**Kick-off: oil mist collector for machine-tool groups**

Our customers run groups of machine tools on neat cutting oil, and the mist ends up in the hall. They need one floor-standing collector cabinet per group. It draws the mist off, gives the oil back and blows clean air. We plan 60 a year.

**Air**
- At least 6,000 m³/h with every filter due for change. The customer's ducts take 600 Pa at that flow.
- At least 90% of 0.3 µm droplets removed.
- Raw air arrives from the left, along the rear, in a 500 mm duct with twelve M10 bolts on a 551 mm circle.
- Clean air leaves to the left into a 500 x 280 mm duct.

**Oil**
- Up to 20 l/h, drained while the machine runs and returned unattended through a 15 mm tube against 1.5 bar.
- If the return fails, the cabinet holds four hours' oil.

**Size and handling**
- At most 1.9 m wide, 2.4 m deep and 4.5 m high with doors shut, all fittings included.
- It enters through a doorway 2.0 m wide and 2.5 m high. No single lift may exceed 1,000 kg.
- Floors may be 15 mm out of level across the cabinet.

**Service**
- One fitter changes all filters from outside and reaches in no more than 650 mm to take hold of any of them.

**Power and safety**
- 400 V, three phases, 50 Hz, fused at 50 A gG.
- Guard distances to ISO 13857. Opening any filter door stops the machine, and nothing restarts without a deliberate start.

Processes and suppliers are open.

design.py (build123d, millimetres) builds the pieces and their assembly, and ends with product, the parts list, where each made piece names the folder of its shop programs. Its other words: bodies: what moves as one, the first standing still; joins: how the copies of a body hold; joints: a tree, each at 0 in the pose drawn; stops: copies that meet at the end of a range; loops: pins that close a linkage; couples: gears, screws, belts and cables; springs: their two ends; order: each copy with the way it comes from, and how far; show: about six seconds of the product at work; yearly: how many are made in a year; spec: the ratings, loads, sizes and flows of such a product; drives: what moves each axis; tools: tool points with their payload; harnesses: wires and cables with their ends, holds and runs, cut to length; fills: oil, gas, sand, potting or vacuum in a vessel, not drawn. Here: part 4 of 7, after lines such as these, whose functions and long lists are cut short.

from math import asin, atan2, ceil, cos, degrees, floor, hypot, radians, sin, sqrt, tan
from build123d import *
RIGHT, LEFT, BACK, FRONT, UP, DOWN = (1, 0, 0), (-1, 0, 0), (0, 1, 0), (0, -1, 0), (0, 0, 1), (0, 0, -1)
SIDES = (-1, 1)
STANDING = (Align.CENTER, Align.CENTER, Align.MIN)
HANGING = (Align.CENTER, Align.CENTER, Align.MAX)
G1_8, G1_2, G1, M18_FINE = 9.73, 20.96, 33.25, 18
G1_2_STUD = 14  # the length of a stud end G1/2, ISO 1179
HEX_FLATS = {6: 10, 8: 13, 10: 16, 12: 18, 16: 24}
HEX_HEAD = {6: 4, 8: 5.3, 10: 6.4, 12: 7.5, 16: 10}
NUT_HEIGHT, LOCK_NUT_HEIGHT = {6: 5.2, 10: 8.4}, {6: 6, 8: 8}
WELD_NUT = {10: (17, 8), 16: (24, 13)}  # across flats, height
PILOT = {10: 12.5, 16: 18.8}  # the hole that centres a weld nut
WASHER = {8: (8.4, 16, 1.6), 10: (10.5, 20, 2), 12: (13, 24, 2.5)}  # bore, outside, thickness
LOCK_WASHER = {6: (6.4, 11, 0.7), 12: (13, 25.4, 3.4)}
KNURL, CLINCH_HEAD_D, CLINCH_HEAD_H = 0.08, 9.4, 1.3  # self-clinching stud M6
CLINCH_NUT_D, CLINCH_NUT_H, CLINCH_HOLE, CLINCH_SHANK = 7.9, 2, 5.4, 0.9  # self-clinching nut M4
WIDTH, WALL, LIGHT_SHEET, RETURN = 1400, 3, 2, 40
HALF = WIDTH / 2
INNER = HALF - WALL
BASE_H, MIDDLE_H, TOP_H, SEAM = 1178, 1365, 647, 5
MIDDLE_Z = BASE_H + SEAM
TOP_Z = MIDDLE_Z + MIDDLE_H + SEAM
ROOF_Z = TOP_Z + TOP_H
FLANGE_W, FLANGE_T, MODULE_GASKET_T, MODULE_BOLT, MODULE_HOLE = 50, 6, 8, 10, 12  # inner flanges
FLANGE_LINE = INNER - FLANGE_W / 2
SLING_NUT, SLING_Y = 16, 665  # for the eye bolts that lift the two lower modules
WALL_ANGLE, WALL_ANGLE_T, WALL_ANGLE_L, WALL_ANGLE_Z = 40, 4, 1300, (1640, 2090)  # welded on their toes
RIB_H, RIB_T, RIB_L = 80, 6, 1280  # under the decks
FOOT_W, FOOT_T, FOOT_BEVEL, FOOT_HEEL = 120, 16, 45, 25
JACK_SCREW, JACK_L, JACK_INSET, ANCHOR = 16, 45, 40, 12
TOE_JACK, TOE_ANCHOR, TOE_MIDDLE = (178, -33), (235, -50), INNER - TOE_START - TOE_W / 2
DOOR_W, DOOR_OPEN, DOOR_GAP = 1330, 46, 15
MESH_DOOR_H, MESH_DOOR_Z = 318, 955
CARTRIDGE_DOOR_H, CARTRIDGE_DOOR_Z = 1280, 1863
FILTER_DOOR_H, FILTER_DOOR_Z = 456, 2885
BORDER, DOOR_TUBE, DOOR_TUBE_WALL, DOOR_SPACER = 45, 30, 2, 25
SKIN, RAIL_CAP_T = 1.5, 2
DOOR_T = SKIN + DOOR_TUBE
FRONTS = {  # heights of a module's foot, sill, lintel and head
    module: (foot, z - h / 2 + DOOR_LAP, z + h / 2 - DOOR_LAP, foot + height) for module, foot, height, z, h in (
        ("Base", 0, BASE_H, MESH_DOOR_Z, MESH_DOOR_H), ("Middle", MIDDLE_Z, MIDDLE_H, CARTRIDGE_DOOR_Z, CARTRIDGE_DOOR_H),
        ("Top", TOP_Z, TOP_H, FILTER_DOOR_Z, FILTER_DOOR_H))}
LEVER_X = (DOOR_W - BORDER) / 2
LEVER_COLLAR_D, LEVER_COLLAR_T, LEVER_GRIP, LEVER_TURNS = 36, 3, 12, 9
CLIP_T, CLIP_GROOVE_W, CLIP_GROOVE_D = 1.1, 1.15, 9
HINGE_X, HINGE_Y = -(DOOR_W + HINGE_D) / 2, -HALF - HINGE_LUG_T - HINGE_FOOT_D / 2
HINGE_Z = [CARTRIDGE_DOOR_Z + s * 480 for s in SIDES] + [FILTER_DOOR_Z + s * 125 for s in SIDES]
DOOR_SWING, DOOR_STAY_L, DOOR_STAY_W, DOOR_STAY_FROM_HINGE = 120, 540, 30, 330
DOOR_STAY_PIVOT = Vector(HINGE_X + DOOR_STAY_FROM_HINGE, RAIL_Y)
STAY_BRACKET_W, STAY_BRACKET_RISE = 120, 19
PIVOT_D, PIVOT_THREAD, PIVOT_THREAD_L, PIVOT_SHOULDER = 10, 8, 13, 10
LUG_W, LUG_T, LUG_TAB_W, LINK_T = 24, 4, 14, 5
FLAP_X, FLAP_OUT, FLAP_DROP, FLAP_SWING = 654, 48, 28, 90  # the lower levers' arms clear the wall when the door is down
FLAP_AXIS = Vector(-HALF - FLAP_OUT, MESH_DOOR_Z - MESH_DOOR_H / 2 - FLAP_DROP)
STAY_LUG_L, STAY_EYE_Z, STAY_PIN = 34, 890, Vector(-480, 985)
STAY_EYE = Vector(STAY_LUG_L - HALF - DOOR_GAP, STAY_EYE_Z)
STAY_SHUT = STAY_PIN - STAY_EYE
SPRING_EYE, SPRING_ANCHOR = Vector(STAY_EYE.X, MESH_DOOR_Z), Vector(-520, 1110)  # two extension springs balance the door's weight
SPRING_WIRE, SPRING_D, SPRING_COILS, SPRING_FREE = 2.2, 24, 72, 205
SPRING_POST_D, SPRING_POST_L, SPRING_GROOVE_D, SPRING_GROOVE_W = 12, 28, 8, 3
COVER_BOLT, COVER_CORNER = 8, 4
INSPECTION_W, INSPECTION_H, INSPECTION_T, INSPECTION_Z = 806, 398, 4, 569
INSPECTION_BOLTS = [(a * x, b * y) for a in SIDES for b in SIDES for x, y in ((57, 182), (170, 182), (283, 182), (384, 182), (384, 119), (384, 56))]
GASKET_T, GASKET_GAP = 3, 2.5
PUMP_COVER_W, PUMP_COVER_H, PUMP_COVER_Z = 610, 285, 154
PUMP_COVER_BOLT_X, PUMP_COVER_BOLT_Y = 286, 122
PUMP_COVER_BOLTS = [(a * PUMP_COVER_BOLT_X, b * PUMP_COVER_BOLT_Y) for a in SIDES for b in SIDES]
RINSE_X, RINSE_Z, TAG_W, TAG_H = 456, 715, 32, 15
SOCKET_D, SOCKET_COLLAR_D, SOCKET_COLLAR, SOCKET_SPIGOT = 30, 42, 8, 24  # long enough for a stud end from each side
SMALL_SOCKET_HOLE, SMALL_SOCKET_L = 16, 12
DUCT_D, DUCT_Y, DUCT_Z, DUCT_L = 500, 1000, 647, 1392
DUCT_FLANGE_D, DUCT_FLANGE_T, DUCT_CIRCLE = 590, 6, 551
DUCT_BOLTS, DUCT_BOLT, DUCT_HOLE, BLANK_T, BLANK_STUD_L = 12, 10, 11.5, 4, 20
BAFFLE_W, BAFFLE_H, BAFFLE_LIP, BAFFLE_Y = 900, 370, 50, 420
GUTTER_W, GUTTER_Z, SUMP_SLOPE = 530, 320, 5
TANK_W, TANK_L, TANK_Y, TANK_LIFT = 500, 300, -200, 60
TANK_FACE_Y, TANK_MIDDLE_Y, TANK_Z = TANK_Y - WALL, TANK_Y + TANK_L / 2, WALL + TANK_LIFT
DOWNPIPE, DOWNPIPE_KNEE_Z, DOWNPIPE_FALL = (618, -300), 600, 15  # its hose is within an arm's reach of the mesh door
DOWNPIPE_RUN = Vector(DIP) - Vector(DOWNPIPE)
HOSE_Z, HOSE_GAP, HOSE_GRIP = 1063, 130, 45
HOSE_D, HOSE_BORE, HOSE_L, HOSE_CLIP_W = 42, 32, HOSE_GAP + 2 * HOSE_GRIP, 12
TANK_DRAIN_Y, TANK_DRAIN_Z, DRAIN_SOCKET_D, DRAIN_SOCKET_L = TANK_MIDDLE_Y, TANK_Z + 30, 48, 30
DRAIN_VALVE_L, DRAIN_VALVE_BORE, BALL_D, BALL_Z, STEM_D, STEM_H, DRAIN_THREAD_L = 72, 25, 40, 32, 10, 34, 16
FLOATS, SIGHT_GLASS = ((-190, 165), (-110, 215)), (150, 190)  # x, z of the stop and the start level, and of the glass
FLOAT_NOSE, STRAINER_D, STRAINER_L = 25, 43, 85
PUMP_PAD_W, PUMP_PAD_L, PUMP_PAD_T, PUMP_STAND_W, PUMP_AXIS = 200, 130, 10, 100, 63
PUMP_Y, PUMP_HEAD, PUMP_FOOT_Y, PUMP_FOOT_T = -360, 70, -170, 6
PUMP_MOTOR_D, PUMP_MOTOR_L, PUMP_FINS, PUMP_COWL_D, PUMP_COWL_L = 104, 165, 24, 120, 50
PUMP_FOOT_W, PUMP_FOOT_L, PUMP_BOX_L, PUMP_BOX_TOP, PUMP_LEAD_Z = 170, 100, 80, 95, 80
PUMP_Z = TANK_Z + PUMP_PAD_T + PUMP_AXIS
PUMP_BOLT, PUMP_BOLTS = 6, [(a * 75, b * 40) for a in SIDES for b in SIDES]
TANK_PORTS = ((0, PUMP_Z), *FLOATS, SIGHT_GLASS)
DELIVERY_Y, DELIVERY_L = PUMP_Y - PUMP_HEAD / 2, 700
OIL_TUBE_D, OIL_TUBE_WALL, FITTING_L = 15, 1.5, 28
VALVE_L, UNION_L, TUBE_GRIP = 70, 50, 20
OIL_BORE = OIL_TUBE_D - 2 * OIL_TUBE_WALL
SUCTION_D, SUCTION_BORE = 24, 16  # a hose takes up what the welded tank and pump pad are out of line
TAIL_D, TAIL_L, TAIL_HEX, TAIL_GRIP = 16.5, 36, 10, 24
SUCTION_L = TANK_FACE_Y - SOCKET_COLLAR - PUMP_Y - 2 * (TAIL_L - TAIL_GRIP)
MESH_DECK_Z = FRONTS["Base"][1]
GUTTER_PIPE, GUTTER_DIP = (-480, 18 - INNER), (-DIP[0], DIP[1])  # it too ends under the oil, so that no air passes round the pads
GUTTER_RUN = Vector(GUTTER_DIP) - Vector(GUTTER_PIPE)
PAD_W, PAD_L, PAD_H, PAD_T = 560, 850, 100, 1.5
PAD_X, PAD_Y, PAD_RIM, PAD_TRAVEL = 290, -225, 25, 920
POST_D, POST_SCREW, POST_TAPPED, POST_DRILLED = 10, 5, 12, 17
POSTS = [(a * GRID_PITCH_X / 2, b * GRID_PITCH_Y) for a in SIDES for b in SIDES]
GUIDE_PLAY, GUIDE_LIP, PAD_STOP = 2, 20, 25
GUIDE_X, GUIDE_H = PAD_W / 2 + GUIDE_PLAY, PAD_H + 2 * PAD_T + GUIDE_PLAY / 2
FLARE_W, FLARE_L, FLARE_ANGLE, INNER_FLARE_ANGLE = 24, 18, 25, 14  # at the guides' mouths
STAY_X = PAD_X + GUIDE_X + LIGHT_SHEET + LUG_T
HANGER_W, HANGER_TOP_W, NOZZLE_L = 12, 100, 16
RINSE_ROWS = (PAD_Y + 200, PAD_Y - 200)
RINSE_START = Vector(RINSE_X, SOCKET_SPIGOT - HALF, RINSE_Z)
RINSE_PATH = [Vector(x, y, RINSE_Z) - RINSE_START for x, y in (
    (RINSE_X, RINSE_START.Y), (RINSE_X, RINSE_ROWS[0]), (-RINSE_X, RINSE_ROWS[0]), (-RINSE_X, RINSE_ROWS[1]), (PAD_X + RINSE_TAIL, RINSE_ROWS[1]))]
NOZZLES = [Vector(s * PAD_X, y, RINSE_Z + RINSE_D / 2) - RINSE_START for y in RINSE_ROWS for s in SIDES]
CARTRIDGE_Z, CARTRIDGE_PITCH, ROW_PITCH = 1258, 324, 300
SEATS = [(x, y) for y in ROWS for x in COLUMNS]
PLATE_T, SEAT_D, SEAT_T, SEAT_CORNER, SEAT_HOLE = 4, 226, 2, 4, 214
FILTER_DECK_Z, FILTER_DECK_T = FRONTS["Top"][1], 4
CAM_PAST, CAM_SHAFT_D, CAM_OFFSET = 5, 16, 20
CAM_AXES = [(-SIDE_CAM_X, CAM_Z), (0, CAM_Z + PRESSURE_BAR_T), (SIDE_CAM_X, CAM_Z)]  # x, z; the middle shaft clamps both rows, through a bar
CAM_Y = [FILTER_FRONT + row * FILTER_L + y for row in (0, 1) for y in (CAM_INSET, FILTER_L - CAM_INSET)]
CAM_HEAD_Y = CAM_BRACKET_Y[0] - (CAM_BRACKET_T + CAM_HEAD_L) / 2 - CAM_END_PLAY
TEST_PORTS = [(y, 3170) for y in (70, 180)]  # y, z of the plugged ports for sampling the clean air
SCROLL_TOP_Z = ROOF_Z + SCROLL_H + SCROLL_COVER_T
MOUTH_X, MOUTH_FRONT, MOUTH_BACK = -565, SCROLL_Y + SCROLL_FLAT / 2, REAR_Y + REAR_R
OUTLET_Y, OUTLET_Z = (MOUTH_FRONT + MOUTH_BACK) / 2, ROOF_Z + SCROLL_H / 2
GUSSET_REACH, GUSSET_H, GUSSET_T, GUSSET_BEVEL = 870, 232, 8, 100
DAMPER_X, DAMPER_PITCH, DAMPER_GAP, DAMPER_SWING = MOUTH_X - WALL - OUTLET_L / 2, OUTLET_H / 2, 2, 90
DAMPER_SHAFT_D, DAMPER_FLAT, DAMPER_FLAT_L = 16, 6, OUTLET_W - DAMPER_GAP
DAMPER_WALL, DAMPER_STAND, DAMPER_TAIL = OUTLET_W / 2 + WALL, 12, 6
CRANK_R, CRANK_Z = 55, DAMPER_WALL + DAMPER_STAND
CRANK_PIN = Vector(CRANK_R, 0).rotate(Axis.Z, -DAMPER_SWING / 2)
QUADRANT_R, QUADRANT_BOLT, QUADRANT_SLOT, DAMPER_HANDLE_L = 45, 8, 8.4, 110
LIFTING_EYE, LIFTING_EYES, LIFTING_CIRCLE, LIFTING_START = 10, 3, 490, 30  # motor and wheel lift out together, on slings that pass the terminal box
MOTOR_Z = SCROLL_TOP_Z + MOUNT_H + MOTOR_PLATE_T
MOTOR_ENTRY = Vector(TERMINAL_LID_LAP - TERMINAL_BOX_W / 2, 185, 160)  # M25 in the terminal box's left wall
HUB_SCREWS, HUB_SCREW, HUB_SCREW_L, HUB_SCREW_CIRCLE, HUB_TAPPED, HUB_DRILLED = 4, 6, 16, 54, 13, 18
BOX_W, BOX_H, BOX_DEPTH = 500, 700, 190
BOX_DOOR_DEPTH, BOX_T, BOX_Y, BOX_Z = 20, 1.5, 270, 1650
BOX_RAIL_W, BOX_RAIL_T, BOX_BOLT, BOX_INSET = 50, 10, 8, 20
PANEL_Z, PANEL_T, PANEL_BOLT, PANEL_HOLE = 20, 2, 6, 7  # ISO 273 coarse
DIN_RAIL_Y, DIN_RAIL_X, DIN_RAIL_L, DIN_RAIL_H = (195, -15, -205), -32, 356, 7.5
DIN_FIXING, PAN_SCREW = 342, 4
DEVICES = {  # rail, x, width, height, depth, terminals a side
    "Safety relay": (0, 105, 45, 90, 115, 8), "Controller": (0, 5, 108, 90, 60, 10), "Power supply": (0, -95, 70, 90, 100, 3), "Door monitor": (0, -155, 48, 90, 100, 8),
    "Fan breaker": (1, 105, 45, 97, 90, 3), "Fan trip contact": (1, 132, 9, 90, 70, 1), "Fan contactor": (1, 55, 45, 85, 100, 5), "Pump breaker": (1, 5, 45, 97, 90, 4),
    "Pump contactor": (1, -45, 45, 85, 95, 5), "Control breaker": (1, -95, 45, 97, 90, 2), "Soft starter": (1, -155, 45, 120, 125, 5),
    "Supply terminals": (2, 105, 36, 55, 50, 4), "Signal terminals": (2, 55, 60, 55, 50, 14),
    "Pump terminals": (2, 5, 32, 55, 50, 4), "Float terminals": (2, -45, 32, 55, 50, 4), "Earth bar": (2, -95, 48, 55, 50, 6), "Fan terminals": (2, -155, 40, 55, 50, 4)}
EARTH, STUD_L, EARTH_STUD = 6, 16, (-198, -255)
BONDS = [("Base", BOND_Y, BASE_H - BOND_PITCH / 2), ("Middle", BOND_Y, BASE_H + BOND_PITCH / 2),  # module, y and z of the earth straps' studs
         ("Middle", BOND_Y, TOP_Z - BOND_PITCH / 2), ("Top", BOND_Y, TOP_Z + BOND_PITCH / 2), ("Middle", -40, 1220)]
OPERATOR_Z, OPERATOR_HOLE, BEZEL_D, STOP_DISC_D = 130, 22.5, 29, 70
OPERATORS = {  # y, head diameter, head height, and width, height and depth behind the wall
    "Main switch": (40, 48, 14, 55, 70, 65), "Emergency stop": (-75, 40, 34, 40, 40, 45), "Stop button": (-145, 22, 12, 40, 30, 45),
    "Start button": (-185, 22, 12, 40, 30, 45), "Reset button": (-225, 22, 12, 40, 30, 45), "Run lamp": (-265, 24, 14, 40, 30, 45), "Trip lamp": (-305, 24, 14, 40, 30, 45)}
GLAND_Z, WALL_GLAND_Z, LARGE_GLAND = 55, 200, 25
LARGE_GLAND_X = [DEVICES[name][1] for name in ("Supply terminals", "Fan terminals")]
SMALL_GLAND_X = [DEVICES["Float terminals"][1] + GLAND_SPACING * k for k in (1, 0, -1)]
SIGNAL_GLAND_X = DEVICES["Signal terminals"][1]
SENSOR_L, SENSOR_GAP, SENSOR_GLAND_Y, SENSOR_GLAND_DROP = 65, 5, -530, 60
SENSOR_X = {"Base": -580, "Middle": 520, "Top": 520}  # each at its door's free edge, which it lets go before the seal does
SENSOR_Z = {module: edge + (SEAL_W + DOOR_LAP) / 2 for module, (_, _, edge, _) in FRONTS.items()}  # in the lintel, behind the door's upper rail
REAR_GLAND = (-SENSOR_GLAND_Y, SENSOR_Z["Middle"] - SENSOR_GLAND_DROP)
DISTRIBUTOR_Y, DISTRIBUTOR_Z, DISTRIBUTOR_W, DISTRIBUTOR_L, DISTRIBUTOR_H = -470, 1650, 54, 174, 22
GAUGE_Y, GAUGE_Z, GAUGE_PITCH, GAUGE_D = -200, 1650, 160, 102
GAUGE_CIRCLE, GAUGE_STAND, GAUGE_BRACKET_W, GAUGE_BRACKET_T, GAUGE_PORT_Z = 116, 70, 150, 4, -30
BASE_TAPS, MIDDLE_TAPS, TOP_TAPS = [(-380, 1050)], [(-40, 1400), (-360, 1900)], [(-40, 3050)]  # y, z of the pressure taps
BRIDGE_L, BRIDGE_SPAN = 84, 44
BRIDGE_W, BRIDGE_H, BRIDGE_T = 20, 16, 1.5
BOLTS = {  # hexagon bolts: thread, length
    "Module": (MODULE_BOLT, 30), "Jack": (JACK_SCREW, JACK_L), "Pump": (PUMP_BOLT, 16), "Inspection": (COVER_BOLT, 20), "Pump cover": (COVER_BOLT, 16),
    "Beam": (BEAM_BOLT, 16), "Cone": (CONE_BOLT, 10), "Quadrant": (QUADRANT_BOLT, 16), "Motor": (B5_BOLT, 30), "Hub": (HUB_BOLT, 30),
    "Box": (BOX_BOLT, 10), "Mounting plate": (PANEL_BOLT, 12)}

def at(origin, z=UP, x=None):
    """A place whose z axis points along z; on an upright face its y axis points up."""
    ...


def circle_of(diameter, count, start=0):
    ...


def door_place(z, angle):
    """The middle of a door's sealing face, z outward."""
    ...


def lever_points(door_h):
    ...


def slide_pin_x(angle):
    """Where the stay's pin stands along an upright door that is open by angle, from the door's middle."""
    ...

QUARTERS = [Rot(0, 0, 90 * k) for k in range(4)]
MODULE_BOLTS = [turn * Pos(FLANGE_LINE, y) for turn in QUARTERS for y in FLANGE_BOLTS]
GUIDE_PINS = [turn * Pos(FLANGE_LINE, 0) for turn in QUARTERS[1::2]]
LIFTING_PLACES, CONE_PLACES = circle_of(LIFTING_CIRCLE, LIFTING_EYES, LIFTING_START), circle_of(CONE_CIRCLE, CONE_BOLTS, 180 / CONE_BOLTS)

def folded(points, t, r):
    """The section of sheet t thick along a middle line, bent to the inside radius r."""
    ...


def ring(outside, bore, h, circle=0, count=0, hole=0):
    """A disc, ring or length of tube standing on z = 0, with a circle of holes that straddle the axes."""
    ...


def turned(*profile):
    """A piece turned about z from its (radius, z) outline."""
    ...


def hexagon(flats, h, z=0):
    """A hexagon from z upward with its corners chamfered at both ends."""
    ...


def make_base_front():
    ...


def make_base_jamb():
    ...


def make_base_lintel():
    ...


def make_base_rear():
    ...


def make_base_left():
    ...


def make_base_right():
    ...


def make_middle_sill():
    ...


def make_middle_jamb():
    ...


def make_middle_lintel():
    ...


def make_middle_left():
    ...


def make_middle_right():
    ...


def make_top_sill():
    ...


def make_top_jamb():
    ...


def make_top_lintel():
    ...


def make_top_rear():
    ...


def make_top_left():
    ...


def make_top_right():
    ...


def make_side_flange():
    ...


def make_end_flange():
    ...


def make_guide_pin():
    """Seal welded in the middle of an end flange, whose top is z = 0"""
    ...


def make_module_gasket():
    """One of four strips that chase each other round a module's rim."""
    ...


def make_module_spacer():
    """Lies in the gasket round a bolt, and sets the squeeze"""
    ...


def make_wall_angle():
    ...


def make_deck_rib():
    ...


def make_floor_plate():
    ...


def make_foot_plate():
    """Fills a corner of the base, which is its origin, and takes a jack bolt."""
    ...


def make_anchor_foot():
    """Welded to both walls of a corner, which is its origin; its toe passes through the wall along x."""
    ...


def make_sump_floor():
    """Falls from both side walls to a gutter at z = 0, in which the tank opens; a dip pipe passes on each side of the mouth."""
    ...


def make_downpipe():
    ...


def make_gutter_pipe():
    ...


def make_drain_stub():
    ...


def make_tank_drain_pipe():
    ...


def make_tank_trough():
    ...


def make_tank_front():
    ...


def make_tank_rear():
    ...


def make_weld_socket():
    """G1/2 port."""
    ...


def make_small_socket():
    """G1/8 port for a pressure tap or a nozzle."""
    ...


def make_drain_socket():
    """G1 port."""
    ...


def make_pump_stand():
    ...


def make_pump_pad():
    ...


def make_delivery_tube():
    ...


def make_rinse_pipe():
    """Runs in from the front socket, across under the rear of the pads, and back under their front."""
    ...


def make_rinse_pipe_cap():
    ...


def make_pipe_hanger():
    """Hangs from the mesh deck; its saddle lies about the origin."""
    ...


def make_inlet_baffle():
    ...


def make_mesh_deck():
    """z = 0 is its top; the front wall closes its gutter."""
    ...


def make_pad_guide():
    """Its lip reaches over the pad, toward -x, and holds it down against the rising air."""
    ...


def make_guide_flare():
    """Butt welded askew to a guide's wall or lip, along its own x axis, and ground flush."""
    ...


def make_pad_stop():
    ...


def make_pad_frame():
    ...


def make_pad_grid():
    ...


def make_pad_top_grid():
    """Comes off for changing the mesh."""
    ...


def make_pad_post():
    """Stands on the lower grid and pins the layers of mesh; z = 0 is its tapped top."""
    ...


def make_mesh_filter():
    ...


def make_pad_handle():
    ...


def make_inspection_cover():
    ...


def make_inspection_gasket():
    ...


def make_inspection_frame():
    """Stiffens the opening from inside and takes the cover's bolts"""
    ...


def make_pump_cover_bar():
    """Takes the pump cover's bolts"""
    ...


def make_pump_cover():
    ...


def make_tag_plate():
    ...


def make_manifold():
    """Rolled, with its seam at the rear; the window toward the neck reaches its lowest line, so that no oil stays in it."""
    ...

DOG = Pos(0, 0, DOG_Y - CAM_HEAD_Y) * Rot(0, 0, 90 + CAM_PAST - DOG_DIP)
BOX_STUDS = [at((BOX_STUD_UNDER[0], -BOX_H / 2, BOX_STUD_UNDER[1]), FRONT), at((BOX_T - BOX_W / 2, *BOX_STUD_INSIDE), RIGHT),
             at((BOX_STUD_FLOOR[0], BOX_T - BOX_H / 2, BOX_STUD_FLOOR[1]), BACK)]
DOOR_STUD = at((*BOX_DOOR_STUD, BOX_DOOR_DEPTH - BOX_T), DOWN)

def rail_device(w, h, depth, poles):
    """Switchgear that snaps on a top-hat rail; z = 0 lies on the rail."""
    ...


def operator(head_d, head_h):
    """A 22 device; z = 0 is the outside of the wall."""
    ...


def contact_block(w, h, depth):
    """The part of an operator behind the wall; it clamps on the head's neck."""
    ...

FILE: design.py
def make_cable_bridge():
    end, span, low, high = BRIDGE_L / 2, BRIDGE_SPAN / 2, BRIDGE_T / 2, BRIDGE_H - BRIDGE_T / 2
    section = folded([(-end, low), (-span, low), (-span, high), (span, high), (span, low), (end, low)], BRIDGE_T, BRIDGE_T)
    with BuildPart() as part:
        extrude(Plane.YZ * section, BRIDGE_W / 2, both=True)
    return part.part


# Bought fittings and fasteners

def make_return_pump():
    """Gear pump on an IEC 63 motor; the origin is its suction port, which faces +y."""
    with BuildPart() as part:
        Box(PUMP_HEAD, PUMP_HEAD, PUMP_HEAD, align=(Align.CENTER, Align.MAX, Align.CENTER))
        with BuildSketch(Plane.XZ.offset(PUMP_HEAD)):
            Circle(PUMP_MOTOR_D / 2)
            with PolarLocations(PUMP_MOTOR_D / 2, PUMP_FINS):
                Rectangle(PUMP_COWL_D - PUMP_MOTOR_D - 2, WALL)
        extrude(amount=PUMP_MOTOR_L)
        with BuildSketch(Plane.XZ.offset(PUMP_HEAD + PUMP_MOTOR_L)):
            Circle(PUMP_COWL_D / 2)
        extrude(amount=PUMP_COWL_L)
        with Locations((0, PUMP_FOOT_Y, -PUMP_AXIS)):
            Box(PUMP_FOOT_W, PUMP_FOOT_L, PUMP_FOOT_T, align=STANDING)
            Box(PUMP_HEAD, PUMP_BOX_L, PUMP_AXIS + PUMP_BOX_TOP, align=STANDING)  # foot and terminal box
            with Locations(*PUMP_BOLTS):
                Hole(3.5)
        with Locations(at((0, 0, 0), BACK), at((-PUMP_HEAD / 2, -PUMP_HEAD / 2, 0), LEFT)):
            CounterBoreHole(6, G1_2 / 2, 15, PUMP_HEAD / 2 + 8)
    return part.part


def fitting(thread, thread_l, flats, hex_l, nose_d, length, bore):
    """A screw-in body; z = 0 is its sealing face, and the thread points down."""
    with BuildPart() as part:
        add(hexagon(flats, hex_l))
        Cylinder(thread / 2, thread_l, align=HANGING)
        Cylinder(nose_d / 2, length, align=STANDING)
        if bore:
            Hole(bore / 2)
    return part.part


def make_check_valve():
    with BuildPart() as part:
        add(fitting(G1_2, G1_2_STUD, 27, 50, 24, VALVE_L, OIL_BORE))
        with Locations((0, 0, VALVE_L)):
            Hole(OIL_TUBE_D / 2, TUBE_GRIP)
    return part.part


def make_delivery_union():
    """Straight coupling 15L with its two nuts; the far one takes the return line to the machine tools."""
    with BuildPart() as part:
        with Locations((0, 0, UNION_L / 2)):
            Cylinder(11, UNION_L - TUBE_GRIP)
            add(hexagon(24, 8, -4))
        for z in (0, UNION_L - 17):
            add(hexagon(27, 17, z))
        Hole(OIL_BORE / 2)
        with Locations(at((0, 0, 0), DOWN), at((0, 0, UNION_L))):
            Hole(OIL_TUBE_D / 2, TUBE_GRIP)
    return part.part


BALL = at((0, 0, BALL_Z), BACK)


def make_drain_valve():
    """G1 male to G1 port; z = 0 is its sealing face, and the stem stands along y."""
    with BuildPart() as part:
        add(fitting(G1, DRAIN_THREAD_L, 41, 10, 38, DRAIN_VALVE_L, 0))
        add(hexagon(41, DRAIN_THREAD_L, DRAIN_VALVE_L - DRAIN_THREAD_L))
        with Locations((0, 0, BALL_Z)):
            Cylinder(BALL_D / 2 + WALL + 1, BALL_D)
        with Locations(BALL):
            Cylinder(STEM_D, STEM_H, align=STANDING)
            Sphere(BALL_D / 2 + 0.05, mode=Mode.SUBTRACT)
            Cylinder(STEM_D / 2 + 0.05, STEM_H, align=STANDING, mode=Mode.SUBTRACT)
        with Locations((0, 0, DRAIN_VALVE_L)):
            CounterBoreHole(DRAIN_VALVE_BORE / 2, G1 / 2, DRAIN_THREAD_L + WALL)
    return part.part


def make_drain_valve_ball():
    """With its stem along z and a wing handle in line with the bore."""
    with BuildPart() as part:
        Sphere(BALL_D / 2)
        Cylinder(STEM_D / 2, STEM_H + 1, align=STANDING)
        with BuildSketch(Plane.XY.offset(STEM_H + 1)):
            Circle(STEM_D)
            SlotOverall(DRAIN_VALVE_L - STEM_D, STEM_D / 2, rotation=90)
        extrude(amount=16)
        with Locations(at((0, 0, 0), BACK)):
            Hole(DRAIN_VALVE_BORE / 2)
    return part.part


def make_suction_strainer():
    r = STRAINER_D / 2
    with BuildPart() as part:
        add(fitting(G1_2, G1_2_STUD, 27, 10, 24, 10, OIL_TUBE_D))
        add(turned((OIL_TUBE_D / 2, 10), (r, 10), (r, STRAINER_L), (0, STRAINER_L), (0, STRAINER_L - 2), (r - 2, STRAINER_L - 2), (r - 2, 12), (OIL_TUBE_D / 2, 12)))
        with Locations((0, 0, 18)), PolarLocations(r, 12):
            Box(8, 5, STRAINER_L - 26, align=STANDING, mode=Mode.SUBTRACT)
    return part.part


def make_sight_glass():
    with BuildPart() as part:
        add(fitting(G1_2, G1_2_STUD, 27, 8, 22, 10, 0))
        with Locations(at((0, 0, -G1_2_STUD), DOWN)):
            Hole(8, G1_2_STUD + 7)
    return part.part


def make_float_switch():
    with BuildPart() as part:
        add(fitting(G1_2, G1_2_STUD, 27, 10, 16, FLOAT_NOSE, 0))
        Cylinder(5, 45, align=HANGING)
        with Locations((0, 0, -45)):
            Cylinder(8.5, 50, align=HANGING)
    return part.part


def make_hose_tail():
    with BuildPart() as part:
        add(fitting(G1_2, G1_2_STUD, 27, TAIL_HEX, TAIL_D, TAIL_L, OIL_BORE))
        chamfer(part.faces().sort_by(Axis.Z)[-1].outer_wire().edges(), 1)
    return part.part


def hose_clip(hose_d):
    """Drawn tight, a little into the hose."""
    bore, band = hose_d - 0.2, 0.8
    with BuildPart() as part:
        add(ring(bore + 2 * band, bore, HOSE_CLIP_W))
        with Locations(((bore + band) / 2, 0, 0)):  # worm housing
            Box(10, 22, HOSE_CLIP_W, align=(Align.MIN, Align.CENTER, Align.MIN))
    return part.part


def make_lever_clip():
    with BuildPart() as part:
        add(ring(18.5, CLIP_GROOVE_D, CLIP_T))
        Box(10, 7.6, CLIP_T, align=(Align.MIN, Align.CENTER, Align.MIN), mode=Mode.SUBTRACT)
    return part.part


def shank(d, length):
    return turned((0, 0), (0, -length), (d / 2 - 0.6, -length), (d / 2, 0.6 - length), (d / 2, 0))


def stud(d):
    return turned((0, 0), (d / 2, 0), (d / 2, STUD_L - 0.6), (d / 2 - 0.6, STUD_L), (0, STUD_L))


def clinch_stud(d):
    """z = 0 lies under its head; the knurl bites into the sheet."""
    with BuildPart() as part:
        add(stud(d))
        Cylinder((d + KNURL) / 2, LIGHT_SHEET, align=STANDING)
        Cylinder(CLINCH_HEAD_D / 2, CLINCH_HEAD_H, align=HANGING)
    return part.part


def hex_bolt(name):
    d, length = BOLTS[name]
    with BuildPart() as part:
        add(hexagon(HEX_FLATS[d], HEX_HEAD[d]))
        add(shank(d, length))
    return part.part


def make_pivot_screw():
    """Shoulder screw ISO 7379; z = 0 is the shoulder's seat."""
    top = PIVOT_SHOULDER + 7
    with BuildPart() as part:
        add(turned((0, 0), (PIVOT_D / 2, 0), (PIVOT_D / 2, PIVOT_SHOULDER), (8, PIVOT_SHOULDER), (8, top - 0.7), (7.3, top), (0, top)))
        add(shank(PIVOT_THREAD, PIVOT_THREAD_L))
        with BuildSketch(Plane.XY.offset(top)):
            RegularPolygon(2.5, 6, major_radius=False)
        extrude(amount=-4, mode=Mode.SUBTRACT)
    return part.part


def button_screw():
    """M5 x 10."""
    with BuildPart() as part:
        add(turned((0, 0), (4.75, 0), (4.75, 0.4), (4.3, 1.1), (1.9, 2.75), (0, 2.75)))
        add(shank(POST_SCREW, 10))
        with BuildSketch(Plane.XY.offset(1.1)):
            RegularPolygon(1.5, 6, major_radius=False)
        extrude(amount=2, mode=Mode.SUBTRACT)
    return part.part


def make_hub_screw():
    """Socket head screw M6."""
    with BuildPart() as part:
        Cylinder(5, HUB_SCREW, align=STANDING)
        add(shank(HUB_SCREW, HUB_SCREW_L))
        with BuildSketch(Plane.XY.offset(HUB_SCREW)):
            RegularPolygon(2.5, 6, major_radius=False)
        extrude(amount=-3.3, mode=Mode.SUBTRACT)
    return part.part


def make_lifting_eye():
    """Eye bolt DIN 580 M10; its ring lies along x, in the plane of its sling."""
    with BuildPart() as part:
        Cone(12.5, 9, 8, align=STANDING)
        with Locations(at((0, 0, 23), BACK)):
            Torus(17.5, 5)
        add(shank(LIFTING_EYE, 17))
    return part.part


def pan_screw(length):
    """M4."""
    with BuildPart() as part:
        Cylinder(4, 3.1, align=STANDING)
        fillet(part.edges().sort_by(Axis.Z)[-1], 1.6)
        add(shank(PAN_SCREW, length))
        with Locations((0, 0, 3.1)), PolarLocations(0, 2, 0, 180):
            Box(4, 0.9, 3.6, mode=Mode.SUBTRACT)
    return part.part


def nut(d, flats=None, h=None):
    with BuildPart() as part:
        add(hexagon(flats or HEX_FLATS[d], h or NUT_HEIGHT[d]))
        Hole(d / 2)
    return part.part


def lock_nut(d):
    """All metal, with a crimped crown."""
    flats, h = HEX_FLATS[d], LOCK_NUT_HEIGHT[d]
    with BuildPart() as part:
        add(hexagon(flats, 0.75 * h))
        Cone(0.48 * flats, 0.4 * flats, h, align=STANDING)
        Hole(d / 2)
    return part.part


def make_rail_nut():
    with BuildPart() as part:
        Cylinder(CLINCH_NUT_D / 2, CLINCH_NUT_H, align=STANDING)
        Cylinder(CLINCH_HOLE / 2, CLINCH_SHANK, align=HANGING)
        Hole(PAN_SCREW / 2)
    return part.part


def weld_nut(d):
    """Chamfered on top only: it is welded at the corners of its seat."""
    flats, h = WELD_NUT[d]
    with BuildPart() as part:
        add(hexagon(flats, 2 * h, -h))
        split(bisect_by=Plane.XY)
        Cylinder(PILOT[d] / 2 - 0.05, 1, align=HANGING)
        Hole(d / 2)
    return part.part

def washer(d, series=WASHER):
    bore, outside, t = series[d]
    return ring(outside, bore, t)


# Where the copies stand

def on_front(x, z, out=0):
    return at((x, -HALF - out, z), FRONT)


def on_left(y, z, out=0):
    return at((-HALF - out, y, z), LEFT)


FLIP = Rot(180, 0, 0)
FLANGE_Z = (BASE_H - FLANGE_T, MIDDLE_Z + MIDDLE_H - FLANGE_T, TOP_Z)
SEAM_Z = (BASE_H, MIDDLE_Z + MIDDLE_H)
MODULE_BOLT_SEATS, MODULE_NUT_SEATS = ([place * face for face in faces for place in MODULE_BOLTS] for faces in (  # all heads are in the cartridge chamber
    (Pos(0, 0, MIDDLE_Z + PLATE_T), Pos(0, 0, FLANGE_Z[1]) * FLIP), (Pos(0, 0, FLANGE_Z[0]) * FLIP, Pos(0, 0, TOP_Z + FLANGE_T))))
BOTH_WAYS = AT_FRONT, AT_REAR = QUARTERS[::2]
FOOT_Z = WALL + FOOT_T / 2
FOOT = at((INNER, -INNER, FOOT_Z), DOWN, LEFT)
ANCHOR_FEET = [at((-INNER, -INNER, FOOT_Z), DOWN, BACK), at((-INNER, INNER, FOOT_Z), UP, FRONT), at((INNER, INNER, FOOT_Z), UP, LEFT)]
JACKS = [Pos(place.position - (0, 0, FOOT_Z)) for place in (FOOT * Pos(JACK_INSET, JACK_INSET), *(foot * Pos(TOE_JACK) for foot in ANCHOR_FEET))]
WELD_SOCKETS = [*(at((x, TANK_FACE_Y, z), FRONT) for x, z in TANK_PORTS), on_left(DELIVERY_Y, PUMP_Z),
                on_front(RINSE_X, RINSE_Z), *(on_left(y, z) for y, z in TEST_PORTS)]
PUMP_FEET = [Pos(x, PUMP_Y + PUMP_FOOT_Y + y, TANK_Z + PUMP_PAD_T + PUMP_FOOT_T) for x, y in PUMP_BOLTS]
SUCTION = at((0, PUMP_Y + TAIL_L - TAIL_GRIP, PUMP_Z), BACK, UP)
DELIVERY = at((-PUMP_HEAD / 2 - VALVE_L + TUBE_GRIP, DELIVERY_Y, PUMP_Z), LEFT)
BLANK = at((DUCT_L / 2 + GASKET_GAP, DUCT_Y, DUCT_Z), RIGHT)
BLANK_STUDS = [BLANK * place * FLIP for place in circle_of(DUCT_CIRCLE, DUCT_BOLTS, 180 / DUCT_BOLTS)]
PADS = [Pos(s * PAD_X, PAD_Y, MESH_DECK_Z) for s in SIDES]
FLARES = [pad * Pos(s * GUIDE_X, -PAD_L / 2) * flare for side, pad in zip(SIDES, PADS) for s in SIDES for flare in (  # on each guide's wall, and on its lip
    at((s * LIGHT_SHEET, 0, FLARE_W / 2), (s, 0, 0), (0, 0, -s)) * Rot(-FLARE_ANGLE if s == side else -INNER_FLARE_ANGLE, 0, 0),
    Pos(-s * GUIDE_LIP / 2, 0, GUIDE_H + LIGHT_SHEET) * Rot(-FLARE_ANGLE, 0, 0))]
CAM_SHAFTS = [at((x, CAM_HEAD_Y, z), BACK) * Rot(0, 0, -CAM_PAST) for x, z in CAM_AXES]
CAMS = [shaft * Pos(0, 0, y - CAM_HEAD_Y) for shaft in CAM_SHAFTS for y in CAM_Y]
DOGS = [shaft * DOG for shaft in CAM_SHAFTS]
MESH_DOOR, CARTRIDGE_DOOR, FILTER_DOOR = door_place(MESH_DOOR_Z, 0), door_place(CARTRIDGE_DOOR_Z, DOOR_OPEN), door_place(FILTER_DOOR_Z, DOOR_OPEN)
CARTRIDGE_DOORS = [CARTRIDGE_DOOR, AT_REAR * door_place(CARTRIDGE_DOOR_Z, 0)]
DOORS = [(MESH_DOOR, MESH_DOOR_H), (CARTRIDGE_DOOR, CARTRIDGE_DOOR_H), (FILTER_DOOR, FILTER_DOOR_H), (CARTRIDGE_DOORS[1], CARTRIDGE_DOOR_H)]
DOOR_WALLS, DOOR_ANGLES = (AT_FRONT, AT_FRONT, AT_FRONT, AT_REAR), (0, DOOR_OPEN, DOOR_OPEN, 0)
HINGES = [wall * Pos(HINGE_X, HINGE_Y, z) for wall, heights in ((AT_FRONT, HINGE_Z), (AT_REAR, HINGE_Z[:2])) for z in heights]
STILES = [Pos(s * LEVER_X, 0, SKIN) * Rot(0, 0, 90) for s in SIDES]
LOWER_RAILS, UPPER_RAILS = ([door * turn * Pos(0, (BORDER - h) / 2, SKIN) for door, h in DOORS] for turn in BOTH_WAYS)
OUTER_SKIN = Pos(0, 0, SKIN + DOOR_SPACER)
LEVER_ANGLES = ((0, 180, 0, 180), (90, 90, -90, -90), (90, 90, 90, 90), (0, 180, 0, 180))
LEVERS = [door * Pos(x, y, DOOR_T + LEVER_COLLAR_T) * Rot(0, 0, angle)
          for (door, h), angles in zip(DOORS, LEVER_ANGLES) for (x, y), angle in zip(lever_points(h), angles)]
PIVOTS = [  # of the mesh door, of its stays' eyes and in their slots
    at((s * x, spot.X, spot.Y), (s, 0, 0), BACK) for x, spot in ((FLAP_X, FLAP_AXIS), (STAY_X, STAY_EYE), (STAY_X, STAY_PIN)) for s in SIDES]
UNDER_SHOULDER, ON_SHOULDER = Pos(0, 0, -LUG_T / 2), Pos(0, 0, PIVOT_SHOULDER / 2)
STAY_WAY = Vector(0, STAY_SHUT.X, STAY_SHUT.Y).normalized()
SPRING_POSTS = [at((s * STAY_X, spot.X, spot.Y), (s, 0, 0)) for spot in (SPRING_EYE, SPRING_ANCHOR) for s in SIDES]
SPRING_WAY = tuple((SPRING_POSTS[2].position - SPRING_POSTS[0].position).normalized())
SPRINGS = [at((post * Pos(0, 0, SPRING_POST_L / 2)).position, SPRING_WAY) * Rot(0, 0, 90) * Pos(0, 0, -(SPRING_GROOVE_D + SPRING_WIRE) / 2) for post in SPRING_POSTS[:2]]
DOOR_STAY_PIVOTS = [wall * at(DOOR_STAY_PIVOT + (0, 0, door.position.Z + h / 2 + STAY_BRACKET_RISE), DOWN, BACK) for (door, h), wall in zip(DOORS[1:], DOOR_WALLS[1:])]
DOOR_STAY_WAYS = [(wall * door_place(0, angle) * Pos(slide_pin_x(angle), 0, SKIN + DOOR_TUBE / 2)).position - (wall * Pos(DOOR_STAY_PIVOT)).position
                  for wall, angle in zip(DOOR_WALLS[1:], DOOR_ANGLES[1:])]
DOOR_STAYS = [at((pivot * ON_SHOULDER).position, UP, tuple(to_pin)) for pivot, to_pin in zip(DOOR_STAY_PIVOTS, DOOR_STAY_WAYS)]
SLIDE_PINS = [stay * Pos(DOOR_STAY_L, 0, -LINK_T / 2) for stay in DOOR_STAYS]
GUSSET = at((GUSSET_REACH, 0, ROOF_Z), FRONT)
CONE_FIXINGS = [place * Pos(0, 0, ROOF_Z) for place in CONE_PLACES]
SCROLL_TOP, MOTOR = Pos(0, 0, SCROLL_TOP_Z), Pos(0, 0, MOTOR_Z)
DAMPERS = [at((DAMPER_X, OUTLET_Y, OUTLET_Z - s * DAMPER_PITCH / 2), BACK) for s in SIDES]  # the upper shaft, then the lower
DAMPER_BLADES = [Pos(shaft.position) * Pos(0, 0, DAMPER_FLAT) for shaft in DAMPERS]
CRANK_PIVOTS = [shaft * Pos(CRANK_PIN) * Pos(0, 0, CRANK_Z + LUG_T) for shaft in DAMPERS]
ALL_PIVOTS = PIVOTS + CRANK_PIVOTS + DOOR_STAY_PIVOTS
QUADRANT = DAMPERS[0] * Pos(-QUADRANT_R, 0, DAMPER_WALL)
DRAIN_VALVE = on_left(TANK_DRAIN_Y, TANK_DRAIN_Z, SOCKET_COLLAR)
SENSORS = [on_front(SENSOR_X[module], z) for module, z in SENSOR_Z.items()]
SENSORS.append(AT_REAR * SENSORS[1])
SENSOR_GLANDS = [on_left(SENSOR_GLAND_Y, z - SENSOR_GLAND_DROP) for z in SENSOR_Z.values()] + [on_left(*REAR_GLAND)]
DISTRIBUTOR = on_left(DISTRIBUTOR_Y, DISTRIBUTOR_Z, BOX_RAIL_T)
BOX = on_left(BOX_Y, BOX_Z, BOX_RAIL_T)
GAUGES = [on_left(GAUGE_Y, GAUGE_Z + s * GAUGE_PITCH / 2, GAUGE_STAND) for s in SIDES]
TAPS = [on_left(y, z) for y, z in BASE_TAPS + MIDDLE_TAPS + TOP_TAPS]
NOZZLE_SEATS = [Pos(RINSE_START + nozzle) * Pos(0, 0, SMALL_SOCKET_L / 2) for nozzle in NOZZLES]
LARGE_GLANDS, BOX_GLANDS = ([BOX * at((x, -BOX_H / 2, GLAND_Z), FRONT) for x in row] for row in (LARGE_GLAND_X, SMALL_GLAND_X))
SIGNAL_GLAND = BOX * at((SIGNAL_GLAND_X, -BOX_H / 2, GLAND_Z), FRONT)
MOTOR_GLAND = MOTOR * at(MOTOR_ENTRY, LEFT)
WALL_GLANDS = [on_left(BOX_Y - x, WALL_GLAND_Z) for x in SMALL_GLAND_X]
PANEL = BOX * Pos(0, 0, PANEL_Z + PANEL_T)
BOND_STUDS = [on_left(y, z) for _, y, z in BONDS]
EARTH_POINTS = [*BOND_STUDS, *(BOX * place for place in BOX_STUDS), BOX * Pos(0, 0, BOX_DEPTH) * DOOR_STUD, PANEL * Pos(EARTH_STUD)]
FAN_CABLE_X, FAN_CABLE_Y, TANK_CABLE_Z, SIGNAL_CABLE_Z, REAR_CABLE_Z = -250, 665, 210, 1130, 2250
BRIDGES = [  # what each is welded to, and its place; a cable lies on it along y
    *((wall, on_left(FAN_CABLE_Y, z)) for wall, z in (("Middle left-1", 1400), ("Middle left-1", 1950), ("Middle left-1", 2500), ("Top left-1", 3050))),
    ("Scroll-1", at((-480, MOUTH_BACK, 3300), BACK, UP)), ("Scroll-1", at((FAN_CABLE_X, MOUTH_BACK, 3520), BACK)),
    ("Scroll cover-1", Pos(FAN_CABLE_X, 480, SCROLL_TOP_Z)),
    *(("Base left-1", on_left(BOX_Y - SMALL_GLAND_X[1], z)) for z in (1040, 730, 420)),
    *(("Tank trough-1", at((-TANK_W / 2, TANK_MIDDLE_Y - s * 90, TANK_CABLE_Z), LEFT, UP)) for s in SIDES),
    ("Middle left-1", on_left(BASE_TAPS[0][0], 1350)),
    *((wall, on_left(TOP_TAPS[0][0], z)) for wall, z in (("Middle left-1", 2000), ("Middle left-1", 2400), ("Top left-1", 2800))),
    *((wall, on_left(DISTRIBUTOR_Y, z)) for wall, z in (("Top left-1", 2750), ("Middle left-1", 2280), ("Middle left-1", 1920), ("Middle left-1", 1380))),
    *(("Base left-1", at((-HALF, y, SIGNAL_CABLE_Z), LEFT, UP)) for y in (-270, 50)),
    *((f"{module} lintel-1", at((x, -INNER, SENSOR_Z[module]), BACK, UP)) for module in ("Middle", "Top") for x in (380, -30, -440)),
    *(("Middle left-1", at((-HALF, y, REAR_CABLE_Z), LEFT, UP)) for y in (250, -200))]


def in_front(module, band):
    """The middle of a module's sill (0), door opening (1) or lintel (2)."""
    return on_front(0, sum(FRONTS[module][band:band + 2]) / 2, -WALL)


def jambs(module):
    return [in_front(module, 1) * turn * Pos(-HALF, 0) for turn in BOTH_WAYS]


def in_tank_port(x, z):
    return at((x, TANK_FACE_Y - SOCKET_COLLAR, z), FRONT)


def in_box_wall(name, depth=0):
    return BOX * at((BOX_W / 2 - depth, OPERATORS[name][0], OPERATOR_Z), RIGHT, DOWN)


def on_rail(name):
    row, x, *_ = DEVICES[name]
    return PANEL * Pos(x, DIN_RAIL_Y[row], DIN_RAIL_H)


def device(name):
    return on_rail(name) * rail_device(*DEVICES[name][2:])


def head(name):
    return in_box_wall(name) * operator(*OPERATORS[name][1:3])


def block(name):
    return in_box_wall(name, BOX_T) * contact_block(*OPERATORS[name][3:])


def placed(piece, places):
    return [place * piece for place in places]


def on_seats(z, turn=Rot()):
    return [Pos(x, y, z) * turn for x, y in SEATS]


if __name__ == "__main__":
    assembly = Compound(children=[
        Pos(0, 0, 0) * make_floor_plate(),  # Floor plate-1
        in_front("Base", 0) * make_base_front(),  # Base front-1
        *placed(make_base_jamb(), jambs("Base")),  # Base jamb
        in_front("Base", 2) * make_base_lintel(),  # Base lintel-1
        at((0, INNER, BASE_H / 2), BACK) * make_base_rear(),  # Base rear-1
        Pos(-HALF, 0, 0) * make_base_left(),  # Base left-1
        at((HALF, 0, 0), UP, LEFT) * make_base_right(),  # Base right-1
        *placed(make_middle_sill(), [wall * in_front("Middle", 0) for wall in BOTH_WAYS]),  # Middle sill
        *placed(make_middle_jamb(), [wall * place for wall in BOTH_WAYS for place in jambs("Middle")]),  # Middle jamb
        *placed(make_middle_lintel(), [wall * in_front("Middle", 2) for wall in BOTH_WAYS]),  # Middle lintel
        Pos(-HALF, 0, MIDDLE_Z) * make_middle_left(),  # Middle left-1
        at((HALF, 0, MIDDLE_Z), UP, LEFT) * make_middle_right(),  # Middle right-1
        in_front("Top", 0) * make_top_sill(),  # Top sill-1
        *placed(make_top_jamb(), jambs("Top")),  # Top jamb
        in_front("Top", 2) * make_top_lintel(),  # Top lintel-1
        at((0, INNER, TOP_Z + TOP_H / 2), BACK) * make_top_rear(),  # Top rear-1
        Pos(-HALF, 0, TOP_Z) * make_top_left(),  # Top left-1
        at((HALF, 0, TOP_Z), UP, LEFT) * make_top_right(),  # Top right-1
        *placed(make_side_flange(), [turn * Pos(FLANGE_LINE, 0, z) for z in FLANGE_Z for turn in BOTH_WAYS]),  # Side flange
        *placed(make_end_flange(), [turn * Pos(FLANGE_LINE, 0, z) for z in FLANGE_Z for turn in QUARTERS[1::2]]),  # End flange
        *placed(make_module_gasket(), [turn * Pos(FLANGE_LINE + WALL / 2, (FLANGE_W + WALL) / 2, z + (SEAM - MODULE_GASKET_T) / 2) for z in SEAM_Z for turn in QUARTERS]),  # Module gasket
        *placed(make_module_spacer(), [place * Pos(0, 0, z) for z in SEAM_Z for place in MODULE_BOLTS]),  # Module spacer
        *placed(washer(MODULE_BOLT), MODULE_BOLT_SEATS),  # Module washer
        *placed(hex_bolt("Module"), [seat * Pos(0, 0, WASHER[MODULE_BOLT][2]) for seat in MODULE_BOLT_SEATS]),  # Module bolt
        *placed(weld_nut(MODULE_BOLT), MODULE_NUT_SEATS),  # Flange weld nut
        *placed(make_guide_pin(), [place * Pos(0, 0, z) for z in SEAM_Z for place in GUIDE_PINS]),  # Guide pin
        *placed(weld_nut(SLING_NUT), [turn * Pos(FLANGE_LINE, s * SLING_Y, z - FLANGE_T) * FLIP for z in SEAM_Z for turn in BOTH_WAYS for s in SIDES]),  # Sling weld nut
        *placed(make_wall_angle(), [turn * at((INNER - WALL_ANGLE, 0, z), DOWN) for turn in BOTH_WAYS for z in WALL_ANGLE_Z]),  # Wall angle
        *placed(make_deck_rib(), [*(Pos(k * CARTRIDGE_PITCH, 0, MIDDLE_Z - RIB_H) for k in (-1, 0, 1)), Pos(0, 0, FILTER_DECK_Z - FILTER_DECK_T - RIB_H)]),  # Deck rib
        FOOT * make_foot_plate(),  # Foot plate-1
        *placed(make_anchor_foot(), ANCHOR_FEET),  # Anchor foot
        *placed(hex_bolt("Jack"), [jack * Pos(0, 0, JACK_L) for jack in JACKS]),  # Jack bolt
        *placed(nut(JACK_SCREW, h=JACK_SCREW / 2), [jack * Pos(0, 0, WALL + FOOT_T) for jack in JACKS]),  # Jack nut

        Pos(0, 0, GUTTER_Z) * make_sump_floor(),  # Sump floor-1
        at((*DOWNPIPE, 0), UP, tuple(DOWNPIPE_RUN)) * make_downpipe(),  # Downpipe-1
        at((*GUTTER_PIPE, 0), UP, tuple(GUTTER_RUN)) * make_gutter_pipe(),  # Gutter pipe-1
        at((*DOWNPIPE, MIDDLE_Z), DOWN) * make_drain_stub(),  # Drain stub-1
        Pos(*DOWNPIPE, HOSE_Z - HOSE_L / 2) * ring(HOSE_D, HOSE_BORE, HOSE_L),  # Drain hose-1
        *placed(hose_clip(HOSE_D), [at((*DOWNPIPE, HOSE_Z + s * (HOSE_GAP / 2 + HOSE_CLIP_W)), (0, 0, s), LEFT) for s in SIDES]),  # Hose clip
        Pos(0, TANK_Y, TANK_Z) * make_tank_trough(),  # Tank trough-1
        at((0, TANK_Y, GUTTER_Z / 2), FRONT) * make_tank_front(),  # Tank front-1
        at((0, TANK_Y + TANK_L, GUTTER_Z / 2), BACK) * make_tank_rear(),  # Tank rear-1
        at((-TANK_W / 2, TANK_DRAIN_Y, TANK_DRAIN_Z), LEFT) * make_tank_drain_pipe(),  # Tank drain pipe-1
        on_left(TANK_DRAIN_Y, TANK_DRAIN_Z, SOCKET_COLLAR - DRAIN_SOCKET_L) * make_drain_socket(),  # Drain socket-1
        DRAIN_VALVE * make_drain_valve(),  # Drain valve-1
        DRAIN_VALVE * BALL * QUARTERS[1] * make_drain_valve_ball(),  # Drain valve ball-1
        DRAIN_VALVE * Pos(0, 0, DRAIN_VALVE_L) * fitting(G1, DRAIN_THREAD_L, 27, 16, 39, 5, 0),  # Drain plug-1
        *placed(make_weld_socket(), WELD_SOCKETS),  # Weld socket
        *placed(make_small_socket(), [seat * Pos(0, 0, -SMALL_SOCKET_L) for seat in TAPS + NOZZLE_SEATS]),  # Small socket
        *placed(fitting(G1_2, G1_2_STUD, 19, 12, 26, 4, 0), [on_left(y, z, SOCKET_COLLAR) for y, z in TEST_PORTS]),  # Test plug
        *placed(make_float_switch(), [in_tank_port(x, z) for x, z in FLOATS]),  # Float switch
        in_tank_port(*SIGHT_GLASS) * make_sight_glass(),  # Sight glass-1
        at((0, TANK_FACE_Y + SOCKET_SPIGOT, PUMP_Z), BACK) * make_suction_strainer(),  # Suction strainer-1
        Pos(0, PUMP_Y + PUMP_FOOT_Y, WALL) * make_pump_stand(),  # Pump stand-1
        Pos(0, PUMP_Y + PUMP_FOOT_Y, TANK_Z) * make_pump_pad(),  # Pump pad-1
        Pos(0, PUMP_Y, PUMP_Z) * make_return_pump(),  # Return pump-1
        *placed(washer(PUMP_BOLT, LOCK_WASHER), PUMP_FEET),  # Pump lock washer
        *placed(hex_bolt("Pump"), [foot * Pos(0, 0, LOCK_WASHER[PUMP_BOLT][2]) for foot in PUMP_FEET]),  # Pump bolt
        *placed(make_hose_tail(), [in_tank_port(0, PUMP_Z), at((0, PUMP_Y, PUMP_Z), BACK)]),  # Hose tail
        SUCTION * ring(SUCTION_D, SUCTION_BORE, SUCTION_L),  # Suction hose-1
        *placed(hose_clip(SUCTION_D), [SUCTION * Pos(0, 0, z) for z in (HOSE_CLIP_W / 2, SUCTION_L - 1.5 * HOSE_CLIP_W)]),  # Suction clip
        on_left(DELIVERY_Y, PUMP_Z, SOCKET_COLLAR) * fitting(G1_2, G1_2_STUD, 27, 10, 24, FITTING_L, OIL_TUBE_D),  # Tube fitting-1
        at((-PUMP_HEAD / 2, DELIVERY_Y, PUMP_Z), LEFT) * make_check_valve(),  # Check valve-1
        DELIVERY * make_delivery_tube(),  # Delivery tube-1
        DELIVERY * Pos(0, 0, DELIVERY_L - TUBE_GRIP) * make_delivery_union(),  # Delivery union-1
        Pos(RINSE_START) * make_rinse_pipe(),  # Rinse pipe-1
        at(RINSE_START + RINSE_PATH[-1], RIGHT) * make_rinse_pipe_cap(),  # Rinse pipe cap-1
        *placed(make_pipe_hanger(), [at((0, y, RINSE_Z), RIGHT) for y in RINSE_ROWS]),  # Pipe hanger
        *placed(fitting(G1_8, 6, 13, 8, 11, NOZZLE_L, 2.5), NOZZLE_SEATS),  # Rinse nozzle
        on_front(RINSE_X, RINSE_Z, SOCKET_COLLAR) * fitting(G1_2, G1_2_STUD, 27, 10, 19, 38, 13),  # Rinse coupling-1
        on_front(-RINSE_X, RINSE_Z) * make_tag_plate(),  # Tag plate-1
        Pos(0, BAFFLE_Y, MESH_DECK_Z - LIGHT_SHEET) * make_inlet_baffle(),  # Inlet baffle-1

        Pos(0, 0, MESH_DECK_Z) * make_mesh_deck(),  # Mesh deck-1
        *placed(make_pad_guide(), [pad * turn * Pos(GUIDE_X, 0) for pad in PADS for turn in BOTH_WAYS[::-1]]),  # Pad guide
        *placed(make_guide_flare(), FLARES),  # Guide flare
        at((0, PAD_Y + PAD_L / 2, MESH_DECK_Z), UP, BACK) * make_pad_stop(),  # Pad stop-1
        *placed(make_pad_grid(), PADS),  # Pad grid
        *placed(make_pad_top_grid(), [pad * Pos(0, 0, PAD_T + PAD_H) for pad in PADS]),  # Pad top grid
        *placed(make_pad_post(), [pad * Pos(x, y, PAD_T + PAD_H) for pad in PADS for x, y in POSTS]),  # Pad post
        *placed(button_screw(), [pad * Pos(x, y, 2 * PAD_T + PAD_H) for pad in PADS for x, y in POSTS]),  # Pad screw
        *placed(make_pad_frame(), [pad * Pos(0, 0, PAD_T) * turn for pad in PADS for turn in BOTH_WAYS]),  # Pad frame
        *placed(make_mesh_filter(), [pad * Pos(0, 0, PAD_T) for pad in PADS]),  # Mesh filter
        *placed(make_pad_handle(), [pad * at((0, -PAD_L / 2, PAD_H / 2), FRONT) for pad in PADS]),  # Pad handle

        on_front(0, INSPECTION_Z, GASKET_GAP) * make_inspection_cover(),  # Inspection cover-1
        on_front(0, INSPECTION_Z) * make_inspection_gasket(),  # Inspection gasket-1
        *placed(washer(COVER_BOLT), [on_front(x, INSPECTION_Z + y, GASKET_GAP + INSPECTION_T) for x, y in INSPECTION_BOLTS]),  # Inspection washer
        *placed(hex_bolt("Inspection"), [on_front(x, INSPECTION_Z + y, GASKET_GAP + INSPECTION_T + WASHER[COVER_BOLT][2]) for x, y in INSPECTION_BOLTS]),  # Inspection bolt
        *placed(make_pump_cover(), [turn * on_front(0, PUMP_COVER_Z) for turn in BOTH_WAYS]),  # Pump cover
        *placed(washer(COVER_BOLT), [turn * on_front(x, PUMP_COVER_Z + y, WALL) for turn in BOTH_WAYS for x, y in PUMP_COVER_BOLTS]),  # Pump cover washer
        *placed(hex_bolt("Pump cover"), [turn * on_front(x, PUMP_COVER_Z + y, WALL + WASHER[COVER_BOLT][2]) for turn in BOTH_WAYS for x, y in PUMP_COVER_BOLTS]),  # Pump cover bolt
        at((0, -INNER, INSPECTION_Z), BACK) * make_inspection_frame(),  # Inspection frame-1

        *placed(make_pump_cover_bar(), [turn * at((s * PUMP_COVER_BOLT_X, -INNER, PUMP_COVER_Z), BACK) for turn in BOTH_WAYS for s in SIDES]),  # Pump cover bar

        at((0, DUCT_Y, DUCT_Z), RIGHT) * make_manifold(),  # Manifold-1
